# Carrier for 200 mm wafer film frames

**Who and why**
- Chip-packaging lines move taped wafers between mounter, dicing saw and die bonder. Operators need an open, hand-carried cassette that loads from the front.

**Must fit**
- 13 steel film frames: 296 mm round, four flats 276 mm apart, 250 mm bore, 1.2 mm thick; 28 N together with wafers.
- Seats at 10 mm pitch within 0.05 mm, the first 32 mm above the lift, within 0.5 mm.
- The lift is a flat plate. It locates on two crosswise members 20 mm wide, centred 17 mm ahead of and 113 mm behind mid-depth.
- The gripper is 80 mm wide and reaches 12 mm over a frame's front edge; keep that reach open for 25 mm below the first frame and above the last.
- Customers may add a retaining wire at the right front: 2.5 mm pivots 21 mm behind the front, on faces 171.5 mm apart; parking groove 5 mm wide, 48.5 mm behind the front.

**Targets**
- Side play at most 3 mm; each frame edge always supported by 4 mm.
- A frame offered 1.5 mm high or low finds its slot.
- Off its support, frames stay in without any operator step, sliding forward at most 4 mm. On the lift they are free.
- One frame left 10 mm short must not release the others.
- Slides onto shelves over their edge.
- One-handed carrying: finger opening 70 × 30 mm, proof lift 200 N.
- Stowed for stacking: within 320 × 310 × 210 mm, and located on the one below.
- Empty mass at most 4.5 kg.
- End wafers shielded above and below.

**Environment**
- Clean room, 15 to 35 °C; neutral ultrasonic wash, drying at 80 °C. Opens for cleaning with hand tools.

**Business**
- 600 a year, middle price.
- The maker has machining, sheet-metal, welding and assembly shops, with outside moulders, casters, spring makers and finishers.

---

## What the frames and the hand ask for

The full cassette may weigh 4.5 kg plus 28 N of frames, about 72 N. The 200 N proof lift is nearly three times that. Accuracy is harder than strength: thirteen seats must agree within 0.05 mm on two sides, and survive washing and an 80 °C dryer.

The second problem is a contradiction. Frames must be shut in whenever the cassette is off its support and free whenever it stands on the lift, with no action by the operator.

## Two grooved plates, not twenty-six rails

Folded sheet sides would need 26 separate rails, each set to 0.05 mm. A moulded body needs a large tool for 600 a year, and a 0.1 % change in shrinkage over the 120 mm from first to last seat moves the last one 0.12 mm. I mill all the grooves of a side into one 6061-T6 plate, from one zero.

The groove floors stand 278 mm apart, giving a 276 mm frame 2 mm of play. The ribs stand 265 mm apart. A centred frame rests on 5.5 mm a side; pushed fully across, it keeps 4.5 mm on the worse side. Each groove is 6.5 mm deep in an 11 mm plate, which leaves 4.5 mm behind it.

Grooves are 4.5 mm high and flare to 9.4 mm at the front. A 3 mm bevel on the inner front edge steers the frame sideways. Both ends are open, so wash water drains.

At the back, a stop on each plate meets the round rim with a 30° bevel. The two bevels centre the frame as it comes home.

## Tying the plates square

A bridge joins the plates at the top and two 20 × 10 mm bars join them below, at the places where the lift locates. All three are 265 mm long, and their ends must match within 0.05 mm or the plates will not stand parallel.

The bridge carries the lift. I make it a 12 mm deep tray with a 3.5 mm floor and two 4.5 mm walls, about eight times as stiff as a flat 3.5 mm sheet of the same width. At 200 N, the weakest section beside the pivot blocks sees 100 N × 89.5 mm over 338 mm³, or 26 MPa. The alloy yields near 276 MPa.

## A handle that disappears

A fixed handle fails on height: 182 mm of body, 30 mm of finger room and a 6.5 mm grip make 218.5 mm against 210 mm. A single folding bail on the centreline would fit, but the cassette could roll about its pivot.

I use two handles on axes 66 mm apart. Raised, they lean inward at 58° until they meet, and the hand closes a triangle that resists roll. The opening is 81 mm wide and about 35 mm high above the top face. They fold outward through 122° and lie within the bridge.

Each leg turns on a 3 mm pin held in a wall on one side and a block on the other. With a press fit alone, a pin that works out could drop a full cassette, so an M3 set screw from below locks each pin in its block. The grip is 6.5 × 8 mm at its thinnest. With 100 N per handle, the pull along the leaning legs is 118 N; taken at mid-grip over 90 mm, it gives about 50 MPa.

## Letting the table work the lock

A bar closed by hand depends on memory. A lock linked to the handles stays open if someone lifts the cassette by its sides. The support itself is the reliable signal, so a comb slides vertically in the left plate with its foot at table level.

On the table, the teeth hide beside the 5.5 mm ribs. Off it, spring and weight drop the comb 6 mm, and a tooth stands across every groove. It leaves 1.0 mm open at the top, less than the 1.2 mm frame.

The spring has 20 coils of 0.5 mm wire on a 4.5 mm mean diameter, about 0.3 N/mm. Compressed by 20 mm it gives 6 N, and after the drop 4.2 N. That is far below the 38 N empty weight, so the cassette always sits down. It also exceeds the comb's weight of under 1 N, so the comb stays shut upside down.

The rear teeth stand 0.5 mm ahead of a seated frame. A second row further forward hangs 1 mm lower. If a frame 10 mm short props the rear teeth, the comb still falls 4.5 mm, and the front teeth cover 1.0 mm of every other frame's 1.2 mm.

A second comb would cut the remaining movement, but the right front belongs to the customer's wire. There the right plate is stepped and has the pivot holes and parking groove. The sum for one comb is about 2.9 mm against 4 mm, so I stay with one.

The foot has 30° ramps 6.5 mm high, more than the 6 mm drop, so a shelf edge pushes it up. A lug lets a finger hold the lock open.

## Covers that also keep the comb in

Two 2 mm sheets lie in 2.3 mm slits above and below the frames. A scallop 120 mm wide and 20 mm deep clears the gripper; at 40 mm off centre, the sheet starts 21 mm behind the frame's front edge. The right front corner is also cut away, and a third slit stays empty.

The top sheet's left edge runs through a gap in the comb's neck, whose two ends are the travel stops. The bottom sheet's edge stands 0.3 mm from the comb's face. No separate keeper is needed.

## How the pieces are made

At 600 a year, cutting from stock suits everything.

- Side plates, bridge, handles and comb are milled. Grooves are wider than a 4 mm cutter, slits suit a slitting saw, and the bridge's channels run out at both ends.
- Bars and stops are sawn from flat bar, then machined and tapped.
- Covers are laser cut from one thickness.

Aluminium pieces are tumbled to deburr them, then anodised, which also gives the sliding comb a hard skin. A spring maker coils the lock spring from stainless wire. I buy four dowel pins, two grooved stacking pins and twenty stainless screws.

## Building it, lock last

1. Fit the left plate with its stacking pin and rear stop.
2. Screw the bottom cover to the front bar and set it into its slit. Add the rear bar; the cover keeps both bars from turning.
3. Pin the handles into the bridge, lock each pin from below with its set screw, then screw the bridge on.
4. Add the right plate with its pin and stop, square the body on a flat plate and tighten.
5. Put in the spring and slide the comb up from below.
6. Slide the top cover in from the front and pinch it with two set screws.

For cleaning, steps 5 and 6 run backwards and the body stays square.

## Check against the brief

- **Seat pitch and height:** 10 mm and 32 mm as drawn; tolerances to be tested with a gauge frame.
- **Lift location:** met, bars at −17 and +113 mm.
- **Gripper room:** met, 21 mm against 12 mm.
- **Wire provision:** met; 2.5 mm holes 21 mm and a 5 mm groove 48.5 mm behind the front, faces 171.5 mm apart.
- **Side play and support:** met, 2 mm against 3 mm, and 4.5 mm at worst against 4 mm.
- **Misaligned entry:** met, up to 1.6 mm low or 4.9 mm high against 1.5 mm. The bevel cuts back into the flare, and at 4 mm it would let a frame be only 1.4 mm low. Making it 3 mm gains 1 mm × tan 15° = 0.27 mm and costs 1 mm of sideways lead-in.
- **Locked movement:** to be tested. The 0.5 mm gap plus 1 mm of sideways shift along a 26° wedge gives 2.6 mm; play in the comb brings it to about 2.9 mm, within the 4 mm. But a frame thrown to the top of its groove overlaps the teeth by only 0.2 mm; the height tolerances must be summed, and the teeth or the drop changed if they use that up.
- **Free on the lift:** met; with the foot flush, all teeth clear the grooves by at least 0.2 mm.
- **One frame 10 mm short:** not fully met; the overlap is 1.0 mm, to be tested. The others may then slide up to about 19 mm before the front teeth stop them. That misses the 4 mm limit: the rear teeth must move singly, unless the buyer allows more in this case.
- **Shelf edge:** to be tested.
- **Finger opening:** met, 81 × 35 mm against 70 × 30 mm.
- **Proof lift:** stresses are low; to be tested on the pressed pins.
- **Stowed size:** met, 287 × 278 × 186 mm over the stacking pins, within 320 × 310 × 210 mm.
- **Stacking:** met; 4 mm pins enter 4.5 mm holes.
- **Mass:** met, about 3.9 kg of 4.5 kg (plates 2.2, covers 0.8, bridge 0.4, bars 0.3, the rest 0.2).
- **Shielding:** met; every open cut-out lies outside the 200 mm wafers, at least 108 mm from the centre.
- **Washing and drying:** to be tested; alkaline detergent would attack the coat.
- **Clean room:** not shown; particles from the sliding comb must be counted. From 20 to 35 °C, heat moves the last seat 0.04 mm further from the first.
- **Hand tools:** met for the lock and covers, all freed with a 2 mm hex key.
- **Price:** not costed; to be worked out for 600 a year before release.

Three other weak spots stay open. A frame left more than about 15 mm out can prop the front teeth and defeat the lock; if the buyer expects such frames, the front teeth must move singly too. The comb's channel leaves a 2.5 mm web, so the left plate's front yields at roughly 630 N outward (276 MPa × 172 mm³ over 75 mm); the buyer must name the knocks it takes, and harder ones need a thicker plate. No latch holds the handles, and one raised alone falls inward; they need a detent or friction washers.

design.py (build123d, millimetres) builds the pieces and their assembly, and ends with product, the parts list, where each made piece names the folder of its shop programs. Its other words: bodies: what moves as one, the first standing still; joins: how the copies of a body hold; joints: a tree, each at 0 in the pose drawn; after: joints that move first; holds_by: the pair that keeps a setting, or hand, or load; lifted: off the floor for this move; stops: copies that meet at the end of a range; springs: their two ends; order: each copy with the way it comes from, and how far; show: about six seconds of the product at work; carries: the load of its use; yearly: how many are made in a year; spec: the ratings, loads, sizes and flows of such a product.

FILE: design.py
"""Cassette for thirteen 200 mm (8 inch) wafer film frames, with folding handles and an automatic comb lock."""
from math import acos, asin, atan2, cos, degrees, hypot, radians, tan

from build123d import *


ALLOY, STAINLESS = "aluminium 6061-T6", "stainless steel 304"
GREEN = "#08701a anodised aluminium"
A2 = {"material": STAINLESS, "finish": "stainless steel"}

# Body
WIDTH, DEPTH, HEIGHT = 287, 278, 182
PLATE_T = 11
SPAN = WIDTH - 2 * PLATE_T
FRONT = -DEPTH / 2
EDGE = 0.5  # chamfer on handled edges
BEVEL = 3  # lead-in on the inner front edge

# Screw holes, by metric size
THREAD_PITCH = {2.5: 0.45, 3: 0.5, 4: 0.7}
CLEARANCE = {2.5: 2.9, 3: 3.4, 4: 4.5}
COUNTERBORE = {3: (6.5, 3.5), 4: (8, 4.5)}  # diameter and depth
END_THREAD, END_DRILL = 12, 14.5  # depths in the ends of bridge and bars
FRAME_SCREW_L, STOP_SCREW_L, COVER_SCREW_L = 16, 12, 8

# Slots for the standard 200 mm film frame (276 over flats, 296 round, 1.2 thick)
FRAME_FLATS, FRAME_PLAY = 276, 2
SLOTS, PITCH, FIRST_SEAT, SLOT_W = 13, 10, 32, 4.5
SLOT_DEPTH = (FRAME_FLATS + FRAME_PLAY - SPAN) / 2
SLOT_Z = [FIRST_SEAT + SLOT_W / 2 + i * PITCH for i in range(SLOTS)]
MOUTH_W, MOUTH_L, MOUTH_TAPER = 9.4, 10, 15
MOUTH_AXIS = SLOT_DEPTH - SLOT_W / 2

# Covers, and the slits that they lie in
COVER_T, SLIT_W = 2, 2.3
BOTTOM_Z, SPARE_Z, TOP_Z = 11, 19, 166.5  # lower face of each slit; the spare one stays empty
COVER_W, COVER_FRONT, COVER_BACK = 277.6, -128, 137
SCALLOP_R, SCALLOP_DEPTH = 100, 20
NOTCH_X, NOTCH_Y, NOTCH_R, COVER_R = 104, -90, 3, 1
COVER_SCREW, COVER_SCREW_X = 3, (-100, 100)
COVER_HOLE, COUNTERSINK = 4.2, 6.72  # for an ISO 10642 head
SET_SCREW, SET_SCREW_L = 4, 12  # pinch the top cover in its slit
SET_SCREW_X, SET_SCREW_Y = 4.5, (-43, 103)

# Top bridge
BRIDGE_W, BRIDGE_H, BRIDGE_WALL = 109, 12, 4.5
BRIDGE_FLOOR, LANE_FLOOR = 3.5, 3
BRIDGE_Z = HEIGHT - BRIDGE_H
BLOCK_Y, BLOCK_W, END_BLOCK_L, MID_BLOCK_L = (-29, 29), 13, 18, 86
LANE_W = 2 * BLOCK_Y[1] - BLOCK_W
BRIDGE_SCREW = 4
BRIDGE_HOLES = [(y, BRIDGE_Z + BRIDGE_H / 2) for y in BLOCK_Y]

# Lower bars
BAR_W, BAR_H = 20, 10
BAR_Y, BAR_SCREW = (-17, 113), 3
BAR_HOLES = [(y, BOTTOM_Z - BAR_H / 2) for y in BAR_Y]

# Rear stops
STOP_T, STOP_W, STOP_L, STOP_Y = 5, 13, 140, 81
RIM_BEVEL, RIM_ANGLE = 1.5, 30  # lies along the rim of a seated frame
RIM_DROP = RIM_BEVEL * tan(radians(RIM_ANGLE))
STOP_SCREW = 2.5
STOP_HOLES = [(STOP_Y, SLOT_Z[0]), (STOP_Y, SLOT_Z[-1])]
STOP_Z = SLOT_Z[SLOTS // 2]
RECESS_L, RECESS_W, RECESS_DEPTH = 7.5, 5.5, 2.6

# Stacking pins: ISO 8741 grooved pins in drilled holes; the grooves on the buried end are left out
PIN_D, PIN_L, PIN_PROUD = 4, 12, 4
SOCKET_D, SOCKET_DEPTH = 4.5, 5  # takes the pin of the cassette below

# Nose of the right plate, prepared for an optional retaining wire
NOSE_L, NOSE_BOTTOM, NOSE_TOP = 51, 3.5, 175
WIRE_GROOVE_W, WIRE_GROOVE_DEPTH = 5, 3
WIRE_GROOVE_Y = FRONT + NOSE_L - WIRE_GROOVE_W / 2
WIRE_HOLE_D, WIRE_HOLE_X, WIRE_HOLE_Y = 2.5, 7, -118
WIRE_HOLE_DEPTH = 4.5

# Handles
HANDLE_L, HANDLE_W, HANDLE_T, HANDLE_R, HANDLE_EDGE = 57, 99, 8, 10, 1
LEG_W, GRIP_W, FINGERS, FINGER_R, RIDGE_R = 9, 6.5, 4, 6, 24
PIVOT_X, PIVOT_Z = 33, HEIGHT - HANDLE_T / 2
PIVOT_D, PIVOT_L, PIVOT_SUNK = 3, 26, 1  # ISO 2338 m6 dowel pin, sunk at both ends
PIVOT_HOLE, LEG_HOLE = 2.98, 3.1  # reamed: tight in the bridge, running in the leg
PIN_SCREW, PIN_SCREW_L = 3, 6  # set screws that lock the pins from below, in the pivot blocks
PIN_SCREW_HOLES = [(x, y) for x in (-PIVOT_X, PIVOT_X) for y in (-31.5, 31.5)]
# The rounded edge of the grip meets the other handle when raised, and the bridge's floor when folded.
GRIP_EDGE = (HANDLE_T / 2 - HANDLE_EDGE, HANDLE_L - HANDLE_EDGE)
LEAN = degrees(atan2(*GRIP_EDGE) + acos((PIVOT_X - HANDLE_EDGE) / hypot(*GRIP_EDGE)))
DROOP = degrees(asin((PIVOT_Z - BRIDGE_Z - BRIDGE_FLOOR - HANDLE_EDGE) / hypot(*GRIP_EDGE)) - atan2(*GRIP_EDGE))
SWING = 180 - LEAN + DROOP
# With the other handle folded it falls on inward, until its finger ridges lie on the pivot blocks.
FINGER_PITCH = (HANDLE_W - 2 * (LEG_W + FINGER_R)) / (FINGERS - 1)
FINGER_SLOPE = asin(FINGER_PITCH / 2 / (FINGER_R + RIDGE_R))
RIDGE_EDGE = (GRIP_EDGE[0], HANDLE_L - GRIP_W - (FINGER_R + RIDGE_R) * (1 - cos(FINGER_SLOPE)) + HANDLE_EDGE)
INWARD = LEAN - degrees(atan2(*RIDGE_EDGE) + asin((HEIGHT - PIVOT_Z + HANDLE_EDGE) / hypot(*RIDGE_EDGE)))

# Lock: the comb drops across the slots when the cassette is lifted, and the table pushes it back
LOCK_Y, LOCK_DEPTH, NECK_W = -96, 8.5, 20  # front wall of the channel, from which all widths run; the neck shows in the top edge
LOCK_W, LOCK_R = 32, 3.5  # between the covers the comb reaches to 0.5 before the seated frames
LOCK_PLAY, STROKE, OVERTRAVEL = 0.1, 6, 0.5
COMB_T, COMB_L = LOCK_DEPTH - LOCK_PLAY, 179.5
LUG_T, LUG_H, LUG_Z = 3, 5, 18  # holds the lock open by hand
# The rear teeth hold the frames home. The front ones hang lower, and shut all slots even if a frame props the rear ones.
FRONT_ROW_W, FRONT_GAP, REAR_GAP, GAP_R = 14, 5.2, 6.2, 2
LEAD_IN = 0.8  # under the rear teeth
GAP_Z = [FIRST_SEAT - OVERTRAVEL + i * PITCH for i in range(SLOTS)]  # the teeth stay just below the seats
SHOULDER_Z = GAP_Z[-1] + PITCH
# The covers' edges keep the comb in. The top one runs through a gap in the neck, whose ends are the stops.
KEEPER_GAP, CUTOUT_PLAY = 0.3, 1
COVER_GAP_Z, COVER_GAP = TOP_Z - OVERTRAVEL, OVERTRAVEL + COVER_T + STROKE
GAP_DEPTH = SLOT_DEPTH + KEEPER_GAP + LOCK_PLAY  # never proud of the slots' floors
FUNNELS = [(LOCK_Y, -6, 0, 0.3), (LOCK_Y + LOCK_W, 12, 1.5, 0.7)]  # in each slot at the channel: wall, length, flare, dip
# The foot rides up a shelf's edge, and in a stack it stands on the plate behind the lower cassette's neck.
FOOT_W, FOOT_H, RAMP_ANGLE = 44, 10, 30
RAMP_H = STROKE + OVERTRAVEL
RAMP_L = RAMP_H / tan(radians(RAMP_ANGLE))
SPRING_D, SPRING_WIRE, SPRING_COILS, SPRING_FREE, SPRING_L = 5, 0.5, 20, 38, 18  # stands on the foot
SPRING_BORE, SPRING_X, SPRING_Y = 5.5, COMB_T / 2, -57.5  # guides and seats it in the plate


def tapped_ends(size, holes):
    """Blind threads in both ends of a cross member."""
    for side in (-1, 1):
        with Locations(*[Plane((side * SPAN / 2, y, z), z_dir=(side, 0, 0)) for y, z in holes]):
            Hole(size / 2, END_THREAD)
            Hole((size - THREAD_PITCH[size]) / 2, END_DRILL)


def plate_outline():
    with BuildSketch() as outline:
        Rectangle(DEPTH, HEIGHT, align=(Align.CENTER, Align.MIN))
        chamfer(outline.vertices(), EDGE)
    return outline.sketch


def side_plate():
    """What both side plates share; the inner face is x = 0 and the metal lies toward +x."""
    outside = Plane.YZ.offset(PLATE_T)
    with BuildPart() as plate:
        extrude(Plane.YZ * plate_outline(), amount=PLATE_T)
        chamfer(plate.edges().filter_by(Plane.YZ), EDGE)
        with BuildSketch():
            Polygon((0, FRONT), (BEVEL, FRONT), (0, FRONT + BEVEL), align=None)
        extrude(amount=HEIGHT, mode=Mode.SUBTRACT)
        # Frame slots and cover slits, open at both ends
        with BuildSketch(Plane.YZ):
            with Locations(*[(0, z) for z in SLOT_Z]):
                Rectangle(DEPTH, SLOT_W)
            with Locations(*[(0, z + SLIT_W / 2) for z in (BOTTOM_Z, SPARE_Z, TOP_Z)]):
                Rectangle(DEPTH, SLIT_W)
        extrude(amount=SLOT_DEPTH, mode=Mode.SUBTRACT)
        # Flared mouths
        with BuildSketch(Plane.XZ.offset(-FRONT)):
            with Locations(*[(0, z) for z in SLOT_Z]):
                SlotCenterToCenter(2 * MOUTH_AXIS, MOUTH_W)
        extrude(amount=-MOUTH_L, taper=MOUTH_TAPER, mode=Mode.SUBTRACT)
        for size, holes in (BRIDGE_SCREW, BRIDGE_HOLES), (BAR_SCREW, BAR_HOLES):
            bore, depth = COUNTERBORE[size]
            with Locations(outside), Locations(*holes):
                CounterBoreHole(CLEARANCE[size] / 2, bore / 2, depth)
        # Oblong seats for the screws of the rear stop
        with BuildSketch(outside), Locations(*STOP_HOLES):
            SlotOverall(RECESS_L, RECESS_W, rotation=90)
        extrude(amount=-RECESS_DEPTH, mode=Mode.SUBTRACT)
        with Locations(outside), Locations(*STOP_HOLES):
            Hole(CLEARANCE[STOP_SCREW] / 2)
        with Locations((PLATE_T / 2, 0, HEIGHT)):
            Hole(PIN_D / 2, PIN_L - PIN_PROUD)
        with Locations(Plane((PLATE_T / 2, 0, 0), z_dir=(0, 0, -1))):
            Hole(SOCKET_D / 2, SOCKET_DEPTH)
    return plate.part


def lock_outline(channel):
    """Foot, body and neck of the comb, or of the channel that it slides in."""
    play, headroom, bottom, top = (0, LOCK_R, -FOOT_H, HEIGHT + FOOT_H) if channel else (LOCK_PLAY, 0, 0, COMB_L)
    foot, body, neck = FOOT_W - play, LOCK_W - play, NECK_W - play
    heel, shoulder = FOOT_H + headroom, SHOULDER_Z + headroom
    with BuildSketch() as outline:
        Polygon((play, top), (play, bottom + RAMP_H), (play + RAMP_L, bottom), (foot - RAMP_L, bottom), (foot, bottom + RAMP_H),
                (foot, heel), (body, heel), (body, shoulder), (neck, shoulder), (neck, top), align=None)
        fillet([step.sort_by(Axis.X, reverse=channel)[0] for step in outline.vertices().group_by(Axis.Y)[2:4]], LOCK_R)
    return outline.sketch


def make_left_plate():
    with BuildPart() as plate:
        add(side_plate().mirror(Plane.YZ))
        with BuildSketch(Plane.YZ), Locations((LOCK_Y, 0)):
            add(lock_outline(channel=True))
        extrude(amount=-LOCK_DEPTH, mode=Mode.SUBTRACT)
        chamfer(plate.edges(Select.NEW).group_by(Axis.Z)[-1], EDGE)
        # Funnels lead a frame from the channel back into its slot
        for wall, length, flare, dip in FUNNELS:
            with Locations(*[Location((0, wall + length / 2, z), (0, 0, 0 if length > 0 else 180)) for z in SLOT_Z]):
                Wedge(2 * (SLOT_DEPTH + dip), abs(length), SLOT_W + 2 * flare,
                      xmin=dip, zmin=flare, xmax=dip + 2 * SLOT_DEPTH, zmax=flare + SLOT_W, mode=Mode.SUBTRACT)
        with Locations(Plane((-SPRING_X, SPRING_Y, FOOT_H), z_dir=(0, 0, -1))):
            Hole(SPRING_BORE / 2, SPRING_L)
        with Locations(*[(-SET_SCREW_X, y, HEIGHT) for y in SET_SCREW_Y]):
            Hole(SET_SCREW / 2, HEIGHT - TOP_Z - SLIT_W / 2)
    return plate.part


def make_right_plate():
    with BuildPart() as plate:
        add(side_plate())
        for z, out in (NOSE_BOTTOM, -1), (NOSE_TOP, 1):
            with BuildSketch(Plane.XY.offset(z)), Locations((0, FRONT)):
                Rectangle(PLATE_T, NOSE_L, align=Align.MIN)
            extrude(amount=out * HEIGHT, mode=Mode.SUBTRACT)
            with Locations(Plane((WIRE_HOLE_X, WIRE_HOLE_Y, z), z_dir=(0, 0, out))):
                Hole(WIRE_HOLE_D / 2, WIRE_HOLE_DEPTH)
        # Chamfers on both shoulders
        with BuildSketch(Plane.YZ), Locations((FRONT + NOSE_L, 0), (FRONT + NOSE_L, HEIGHT)):
            RegularPolygon(EDGE, 4)
        extrude(amount=PLATE_T, mode=Mode.SUBTRACT)
        with BuildSketch(), Locations((PLATE_T, WIRE_GROOVE_Y)):
            SlotOverall(2 * WIRE_GROOVE_DEPTH, WIRE_GROOVE_W)
        extrude(amount=HEIGHT, mode=Mode.SUBTRACT)
    return plate.part


def bridge_lands():
    """The two walls, the two pivot blocks and the four screw blocks that stand on the bridge's floor."""
    with BuildSketch() as lands:
        with GridLocations(0, BRIDGE_W - BRIDGE_WALL, 1, 2):
            Rectangle(SPAN, BRIDGE_WALL)
        with Locations(*[(0, y) for y in BLOCK_Y]):
            Rectangle(MID_BLOCK_L, BLOCK_W)
            with GridLocations(SPAN - END_BLOCK_L, 0, 2, 1):
                Rectangle(END_BLOCK_L, BLOCK_W)
    return lands.sketch


def make_bridge():
    with BuildPart() as bridge:
        with BuildSketch():
            Rectangle(SPAN, BRIDGE_W)
        extrude(amount=BRIDGE_FLOOR)
        extrude(bridge_lands(), amount=BRIDGE_H)
        with BuildSketch(Plane.XY.offset(LANE_FLOOR)):
            Rectangle(SPAN, LANE_W)
        extrude(amount=BRIDGE_H, mode=Mode.SUBTRACT)
        chamfer(bridge.edges().group_by(Axis.Z)[-1], EDGE)
        with BuildSketch(Plane.XZ), Locations((0, PIVOT_Z - BRIDGE_Z)), GridLocations(2 * PIVOT_X, 0, 2, 1):
            Circle(PIVOT_HOLE / 2)
        extrude(amount=BRIDGE_W / 2, both=True, mode=Mode.SUBTRACT)
        tapped_ends(BRIDGE_SCREW, [(y, BRIDGE_H / 2) for y in BLOCK_Y])
        # Threads that break into the pivot holes from below
        with Locations(*[Plane((x, y, 0), z_dir=(0, 0, -1)) for x, y in PIN_SCREW_HOLES]):
            Hole(PIN_SCREW / 2, PIVOT_Z - BRIDGE_Z - PIVOT_D / 3)
    return bridge.part


def make_lower_bar():
    with BuildPart() as bar:
        Box(SPAN, BAR_W, BAR_H)
        tapped_ends(BAR_SCREW, [(0, 0)])
        # One bar serves both places; these threads stay empty in the rear one
        with Locations(*[(x, 0) for x in COVER_SCREW_X]):
            Hole(COVER_SCREW / 2)
    return bar.part


def make_rear_stop():
    with BuildPart() as stop:
        Box(STOP_L, STOP_W, STOP_T)
        face = stop.faces().sort_by(Axis.Z)[-1]
        chamfer(face.edges().filter_by(Axis.X), RIM_BEVEL, RIM_DROP, reference=face)
        with Locations(*[(z - STOP_Z, 0) for _, z in STOP_HOLES]):
            Hole(STOP_SCREW / 2)
    return stop.part


def cover_outline(cutout):
    with BuildSketch() as outline:
        with Locations((0, COVER_FRONT)):
            Rectangle(COVER_W, COVER_BACK - COVER_FRONT, align=(Align.CENTER, Align.MIN))
        with Locations((NOTCH_X, NOTCH_Y)):
            Rectangle(COVER_W, DEPTH, align=(Align.MIN, Align.MAX), mode=Mode.SUBTRACT)
        if cutout:  # passes the comb with its spring, and the lug
            with Locations((-WIDTH / 2, LOCK_Y - CUTOUT_PLAY)):
                for reach, width in (KEEPER_GAP, FOOT_W), (LUG_T + CUTOUT_PLAY, NECK_W):
                    Rectangle(PLATE_T + reach, width + 2 * CUTOUT_PLAY, align=Align.MIN, mode=Mode.SUBTRACT)
        notch_corner, *corners = outline.vertices().sort_by_distance((NOTCH_X, COVER_FRONT))
        fillet(corners, COVER_R)
        fillet(outline.vertices().sort_by_distance(notch_corner)[0], NOTCH_R)
        with Locations((0, COVER_FRONT + SCALLOP_DEPTH - SCALLOP_R)):
            Circle(SCALLOP_R, mode=Mode.SUBTRACT)
    return outline.sketch


def make_top_cover():
    with BuildPart() as cover:
        extrude(cover_outline(cutout=False), amount=COVER_T)
    return cover.part


def make_bottom_cover():
    with BuildPart() as cover:
        extrude(cover_outline(cutout=True), amount=COVER_T)
        with Locations(*[(x, BAR_Y[0], COVER_T) for x in COVER_SCREW_X]):
            CounterSinkHole(COVER_HOLE / 2, COUNTERSINK / 2, counter_sink_angle=90)
    return cover.part


def handle_outline():
    """The pivot axis is the y axis, and the legs run along +x to the grip."""
    inner, heel = HANDLE_W / 2 - LEG_W, -HANDLE_T / 2
    slope = degrees(FINGER_SLOPE)
    corner, hollow, ridge = (FINGER_R, 90 + slope), (FINGER_R, 2 * slope), (RIDGE_R, -2 * slope)
    with BuildSketch() as outline:
        with Locations((heel, 0)):
            Rectangle(HANDLE_L - heel, HANDLE_W, align=(Align.MIN, Align.CENTER))
        fillet(outline.vertices().group_by(Axis.X)[-1], HANDLE_R)
        with BuildLine():
            edge = Polyline((heel, inner), (heel, -inner), (HANDLE_L - GRIP_W - FINGER_R, -inner))
            for radius, turn in corner, *[ridge, hollow] * (FINGERS - 2), ridge, corner:
                edge = JernArc(edge @ 1, edge % 1, radius, turn)
            Line(edge @ 1, (heel, inner))
        make_face(mode=Mode.SUBTRACT)
    return outline.sketch


def make_handle():
    with BuildPart() as handle:
        extrude(handle_outline(), amount=HANDLE_T / 2, both=True)
        fillet(handle.edges().filter_by(Plane.XY).filter_by_position(Axis.X, 0, HANDLE_L), HANDLE_EDGE)
        # Round leg ends and pivot holes
        with BuildSketch(Plane.XZ):
            Rectangle(HANDLE_T, HANDLE_T, align=(Align.MAX, Align.CENTER))
            Circle(HANDLE_T / 2, mode=Mode.SUBTRACT)
            Circle(LEG_HOLE / 2)
        extrude(amount=HANDLE_W, both=True, mode=Mode.SUBTRACT)
    return handle.part


def rear_tooth():
    back = LOCK_W - LOCK_PLAY
    with BuildPart() as tooth:
        with BuildSketch():
            Polygon((-GAP_DEPTH, NECK_W), (0, NECK_W), (0, back - RIM_BEVEL), (-RIM_DROP, back), (-GAP_DEPTH, back), align=None)
        extrude(amount=PITCH - REAR_GAP)
        chamfer(tooth.edges().group_by(Axis.Z)[0].sort_by(Axis.X)[-2:], LEAD_IN)
    return tooth.part


def make_lock_comb():
    tooth = rear_tooth()
    with BuildPart() as comb:
        extrude(Plane.YZ * lock_outline(channel=False), amount=-COMB_T)
        with Locations((0, LOCK_PLAY, LUG_Z)):
            Box(LUG_T, NECK_W - 2 * LOCK_PLAY, LUG_H, align=Align.MIN)
        with BuildSketch(Plane.YZ), Locations((0, COVER_GAP_Z)):
            Rectangle(NECK_W, COVER_GAP, align=Align.MIN)
        extrude(amount=-SLOT_DEPTH, mode=Mode.SUBTRACT)
        # Gaps of the front row, and the ground that the rear row stands on
        with BuildSketch(Plane.YZ):
            with Locations(*[(0, z) for z in GAP_Z]):
                Rectangle(LOCK_W, FRONT_GAP, align=Align.MIN)
            with Locations((FRONT_ROW_W, GAP_Z[0])):
                RectangleRounded(LOCK_W, SLOTS * PITCH + REAR_GAP, GAP_R, align=Align.MIN)
        extrude(amount=-GAP_DEPTH, mode=Mode.SUBTRACT)
        with Locations(*[(0, 0, z + REAR_GAP) for z in GAP_Z]):
            add(tooth)
    return comb.part


def make_lock_spring():
    with BuildPart() as spring:
        with BuildSketch():
            Circle(SPRING_D / 2)
            Circle(SPRING_D / 2 - SPRING_WIRE, mode=Mode.SUBTRACT)
        extrude(amount=SPRING_L)
    return spring.part


def make_pin(d, length):
    with BuildPart() as pin:
        Cylinder(d / 2, length, align=(Align.CENTER, Align.CENTER, Align.MIN))
        chamfer(pin.edges().filter_by(GeomType.CIRCLE), d / 10)
    return pin.part


def socket_screw(d, length, key, head=()):
    """A hexagon socket screw with its shank along -z; head is the (r, z) outline from the shank upward."""
    top = head[-1][1] if head else 0
    with BuildPart() as screw:
        with BuildSketch(Plane.XZ):
            Polygon((0, -length), (0.4 * d, -length), (d / 2, d / 10 - length), *(head or [(d / 2, 0)]), (0, top), align=None)
        revolve()
        with BuildSketch(Plane.XY.offset(top)):
            RegularPolygon(key / 2, 6, major_radius=False)
        extrude(amount=-d / 2, mode=Mode.SUBTRACT)
    return screw.part


def make_cap_screw(d, length):
    head, key = {2.5: (4.5, 2), 3: (5.5, 2.5), 4: (7, 3)}[d]  # ISO 4762
    return socket_screw(d, length, key, [(d / 2, 0), (head / 2, 0), (head / 2, 0.9 * d), (head / 2 - d / 10, d)])


def make_cover_screw():
    return socket_screw(COVER_SCREW, COVER_SCREW_L, key=2,
                        head=[(COVER_SCREW / 2, (COVER_SCREW - COUNTERSINK) / 2), (COUNTERSINK / 2, 0)])


def make_set_screw(d, length):
    return socket_screw(d, length, key=d / 2)  # ISO 4026


def side_seats(holes, depth):
    """Places of screws that go in through the left plate, then through the right one."""
    return [Location((side * (WIDTH / 2 - depth), y, z), (0, side * 90, 0)) for side in (-1, 1) for y, z in holes]


def copies(name, *numbers):
    return [f"{name}-{n}" for n in numbers]


if __name__ == "__main__":
    bar, stop, handle = make_lower_bar(), make_rear_stop(), make_handle()
    pivot_pin, stacking_pin = make_pin(PIVOT_D, PIVOT_L), make_pin(PIN_D, PIN_L)
    bridge_screw, bar_screw = make_cap_screw(BRIDGE_SCREW, FRAME_SCREW_L), make_cap_screw(BAR_SCREW, FRAME_SCREW_L)
    stop_screw, cover_screw = make_cap_screw(STOP_SCREW, STOP_SCREW_L), make_cover_screw()
    set_screw, pin_screw = make_set_screw(SET_SCREW, SET_SCREW_L), make_set_screw(PIN_SCREW, PIN_SCREW_L)
    assembly = Compound(children=[
        Location((-SPAN / 2, 0, 0)) * make_left_plate(),  # Left plate-1
        Location((SPAN / 2, 0, 0)) * make_right_plate(),  # Right plate-1
        Location((0, 0, BRIDGE_Z)) * make_bridge(),  # Bridge-1
        *[Location((0, y, z)) * bar for y, z in BAR_HOLES],  # Lower bar
        *[Location((side * (SPAN - STOP_T) / 2, STOP_Y, STOP_Z), (0, -side * 90, 0)) * stop for side in (-1, 1)],  # Rear stop
        Location((0, 0, TOP_Z)) * make_top_cover(),  # Top cover-1
        Location((0, 0, BOTTOM_Z)) * make_bottom_cover(),  # Bottom cover-1
        Location((-PIVOT_X, 0, PIVOT_Z), (0, -LEAN, 0)) * handle,  # Handle-1
        Location((PIVOT_X, 0, PIVOT_Z), (0, LEAN - 180, 0)) * handle,  # Handle-2
        Location((-SPAN / 2, LOCK_Y, 0)) * make_lock_comb(),  # Lock comb-1
        Location((-SPAN / 2 - SPRING_X, SPRING_Y, FOOT_H)) * make_lock_spring(),  # Lock spring-1
        *[Location((x, end * (BRIDGE_W / 2 - PIVOT_SUNK), PIVOT_Z), (end * 90, 0, 0)) * pivot_pin
          for end in (-1, 1) for x in (-PIVOT_X, PIVOT_X)],  # Pivot pin
        *[Location((side * (SPAN + PLATE_T) / 2, 0, HEIGHT + PIN_PROUD - PIN_L)) * stacking_pin for side in (-1, 1)],  # Stacking pin
        *[seat * bridge_screw for seat in side_seats(BRIDGE_HOLES, COUNTERBORE[BRIDGE_SCREW][1])],  # Bridge screw
        *[seat * bar_screw for seat in side_seats(BAR_HOLES, COUNTERBORE[BAR_SCREW][1])],  # Bar screw
        *[seat * stop_screw for seat in side_seats(STOP_HOLES, RECESS_DEPTH)],  # Stop screw
        *[Location((x, BAR_Y[0], BOTTOM_Z + COVER_T)) * cover_screw for x in COVER_SCREW_X],  # Cover screw
        *[Location((-SPAN / 2 - SET_SCREW_X, y, TOP_Z + COVER_T + SET_SCREW_L)) * set_screw for y in SET_SCREW_Y],  # Set screw
        *[Location((x, y, PIVOT_Z - PIVOT_D / 2 - PIN_SCREW_L), (180, 0, 0)) * pin_screw for x, y in PIN_SCREW_HOLES],  # Pin screw
    ])

product = {
    "name": "8-inch wafer frame cassette, 13 slots",
    "yearly": 600,
    "pieces": {
        "Left plate": {"folder": "left_plate", "material": ALLOY, "finish": GREEN},
        "Right plate": {"folder": "right_plate", "material": ALLOY, "finish": GREEN},
        "Bridge": {"folder": "bridge", "material": ALLOY, "finish": GREEN},
        "Lower bar": {"folder": "lower_bar", "material": ALLOY, "finish": GREEN},
        "Rear stop": {"folder": "rear_stop", "material": ALLOY, "finish": GREEN},
        "Top cover": {"folder": "top_cover", "material": ALLOY, "finish": GREEN},
        "Bottom cover": {"folder": "bottom_cover", "material": ALLOY, "finish": GREEN},
        "Handle": {"folder": "handle", "material": ALLOY, "finish": "anodised aluminium"},
        "Lock comb": {"folder": "lock_comb", "material": ALLOY, "finish": GREEN},
        "Lock spring": {"folder": "lock_spring", **A2},
        "Pivot pin": {"bought": f"ISO2338 {PIVOT_D}x{PIVOT_L}", **A2},
        "Stacking pin": {"bought": f"grooved pin ISO 8741 {PIN_D} x {PIN_L}, stainless", "grams": 1.2, **A2},
        # Every screw is set with thread locker, which is not listed as a join
        "Bridge screw": {"bought": f"ISO4762 M{BRIDGE_SCREW}x{FRAME_SCREW_L}", **A2},
        "Bar screw": {"bought": f"ISO4762 M{BAR_SCREW}x{FRAME_SCREW_L}", **A2},
        "Stop screw": {"bought": f"ISO4762 M{STOP_SCREW}x{STOP_SCREW_L}", **A2},
        "Cover screw": {"bought": f"ISO10642 M{COVER_SCREW}x{COVER_SCREW_L}", **A2},
        "Set screw": {"bought": f"ISO4026 M{SET_SCREW}x{SET_SCREW_L}", **A2},
        "Pin screw": {"bought": f"ISO4026 M{PIN_SCREW}x{PIN_SCREW_L}", **A2},
    },
    "bodies": {"rack": ["Left plate-1"], "left handle": ["Handle-1"], "right handle": ["Handle-2"], "comb": ["Lock comb-1"]},
    "joins": [*[[pin, "Bridge-1", "press"] for pin in copies("Pivot pin", 1, 2, 3, 4)],
              ["Stacking pin-1", "Left plate-1", "press"], ["Stacking pin-2", "Right plate-1", "press"]],
    "joints": [
        # No catch holds the handles: at 0 they are balanced against each other, and either one alone falls to its stop.
        # Only the inward part of a range needs the other one folded.
        {"name": "left fold", "type": "hinge", "on": "rack", "moves": "left handle", "holds_by": "posed",
         "at": [-PIVOT_X, 0, PIVOT_Z], "axis": [0, -1, 0], "range": [-INWARD, SWING], "after": {"right fold": SWING}},
        {"name": "right fold", "type": "hinge", "on": "rack", "moves": "right handle", "holds_by": "posed",
         "at": [PIVOT_X, 0, PIVOT_Z], "axis": [0, 1, 0], "range": [-INWARD, SWING], "after": {"left fold": SWING}},
        # At 0 the table holds the comb up against its spring.
        {"name": "lock", "type": "slide", "on": "rack", "moves": "comb", "lifted": True,
         "at": [-(SPAN + COMB_T) / 2, LOCK_Y + LOCK_W / 2, COMB_L / 2], "axis": [0, 0, -1], "range": [-OVERTRAVEL, STROKE]},
    ],
    "stops": [
        {"joint": "left fold", "at": -INWARD, "between": ["Handle-1", "Bridge-1"]},
        {"joint": "right fold", "at": -INWARD, "between": ["Handle-2", "Bridge-1"]},
        {"joint": "left fold", "at": SWING, "between": ["Handle-1", "Bridge-1"]},
        {"joint": "right fold", "at": SWING, "between": ["Handle-2", "Bridge-1"]},
        {"joint": "lock", "at": -OVERTRAVEL, "between": ["Lock comb-1", "Top cover-1"]},
        {"joint": "lock", "at": STROKE, "between": ["Lock comb-1", "Top cover-1"]},
    ],
    "springs": [{"copy": "Lock spring-1", "from": ["comb", [-SPAN / 2 - SPRING_X, SPRING_Y, FOOT_H]],
                 "to": ["rack", [-SPAN / 2 - SPRING_X, SPRING_Y, FOOT_H + SPRING_L]]}],
    "order": [
        {"put": ["Left plate-1"]},
        {"put": ["Stacking pin-1"], "from": [0, 0, 1], "travel": 15},
        {"put": ["Rear stop-1"], "from": [1, 0, 0], "travel": 20},
        {"group": "floor", "steps": [
            {"put": ["Lower bar-1"]},
            {"put": ["Bottom cover-1"], "from": [0, 0, 1], "travel": 20},
            {"put": copies("Cover screw", 1, 2), "from": [0, 0, 1], "travel": 20}]},
        {"put": ["@floor"], "from": [1, 0, 0], "travel": 20},
        {"put": ["Lower bar-2"], "from": [0, 0, -1], "travel": 20},  # the cover keeps both bars from turning
        {"put": [*copies("Stop screw", 1, 2), *copies("Bar screw", 1, 2)], "from": [-1, 0, 0], "travel": 25},
        {"group": "top", "steps": [
            {"put": ["Bridge-1"]},
            {"put": ["Handle-1"], "from": [0, 0, 1], "travel": 20},
            {"put": ["Handle-2"], "from": [1, 0, 1], "travel": 30},
            {"put": copies("Pivot pin", 1, 2), "from": [0, -1, 0], "travel": 40},
            {"put": copies("Pivot pin", 3, 4), "from": [0, 1, 0], "travel": 40},
            {"put": copies("Pin screw", 1, 2, 3, 4), "from": [0, 0, -1], "travel": 20}]},
        {"put": ["@top"], "from": [0, 0, 1], "travel": 30},
        {"put": copies("Bridge screw", 1, 2), "from": [-1, 0, 0], "travel": 25},
        {"group": "right side", "steps": [
            {"put": ["Right plate-1"]},
            {"put": ["Stacking pin-2"], "from": [0, 0, 1], "travel": 15},
            {"put": ["Rear stop-2"], "from": [-1, 0, 0], "travel": 20},
            {"put": copies("Stop screw", 3, 4), "from": [1, 0, 0], "travel": 25}]},
        {"put": ["@right side"], "from": [1, 0, 0], "travel": 30},
        {"put": [*copies("Bridge screw", 3, 4), *copies("Bar screw", 3, 4)], "from": [1, 0, 0], "travel": 25},
        # The lock goes into the squared body last, and comes out for cleaning the same way.
        {"put": ["Lock spring-1"], "from": [0, 0, -1], "travel": 40},
        {"put": ["Lock comb-1"], "from": [0, 0, -1], "travel": 190},
        {"put": ["Top cover-1"], "from": [0, -1, 0], "travel": 290},
        {"put": copies("Set screw", 1, 2), "from": [0, 0, 1], "travel": 20},
    ],
    "show": [
        {"move": {"left fold": SWING, "right fold": SWING}, "seconds": 2},
        {"move": {"left fold": 0, "right fold": 0}, "seconds": 2},
        {"move": {"lock": STROKE}, "seconds": 1},
        {"move": {"lock": 0}, "seconds": 1},
    ],
    "carries": [{"on": ["Left plate-1", "Right plate-1"], "newtons": 28}],  # thirteen frames with wafers
    "spec": {
        "size": [WIDTH, DEPTH, None], "grams": 3900, "wafer": 200, "range_c": [15, 80],
        "mates": [["Left plate-1", "frame slots 200"], ["Right plate-1", "frame slots 200"]],
        "loads": [{"on": copy, "newtons": 100, "way": [0, 0, 1]} for copy in copies("Handle", 1, 2)],  # proof load
    },
}
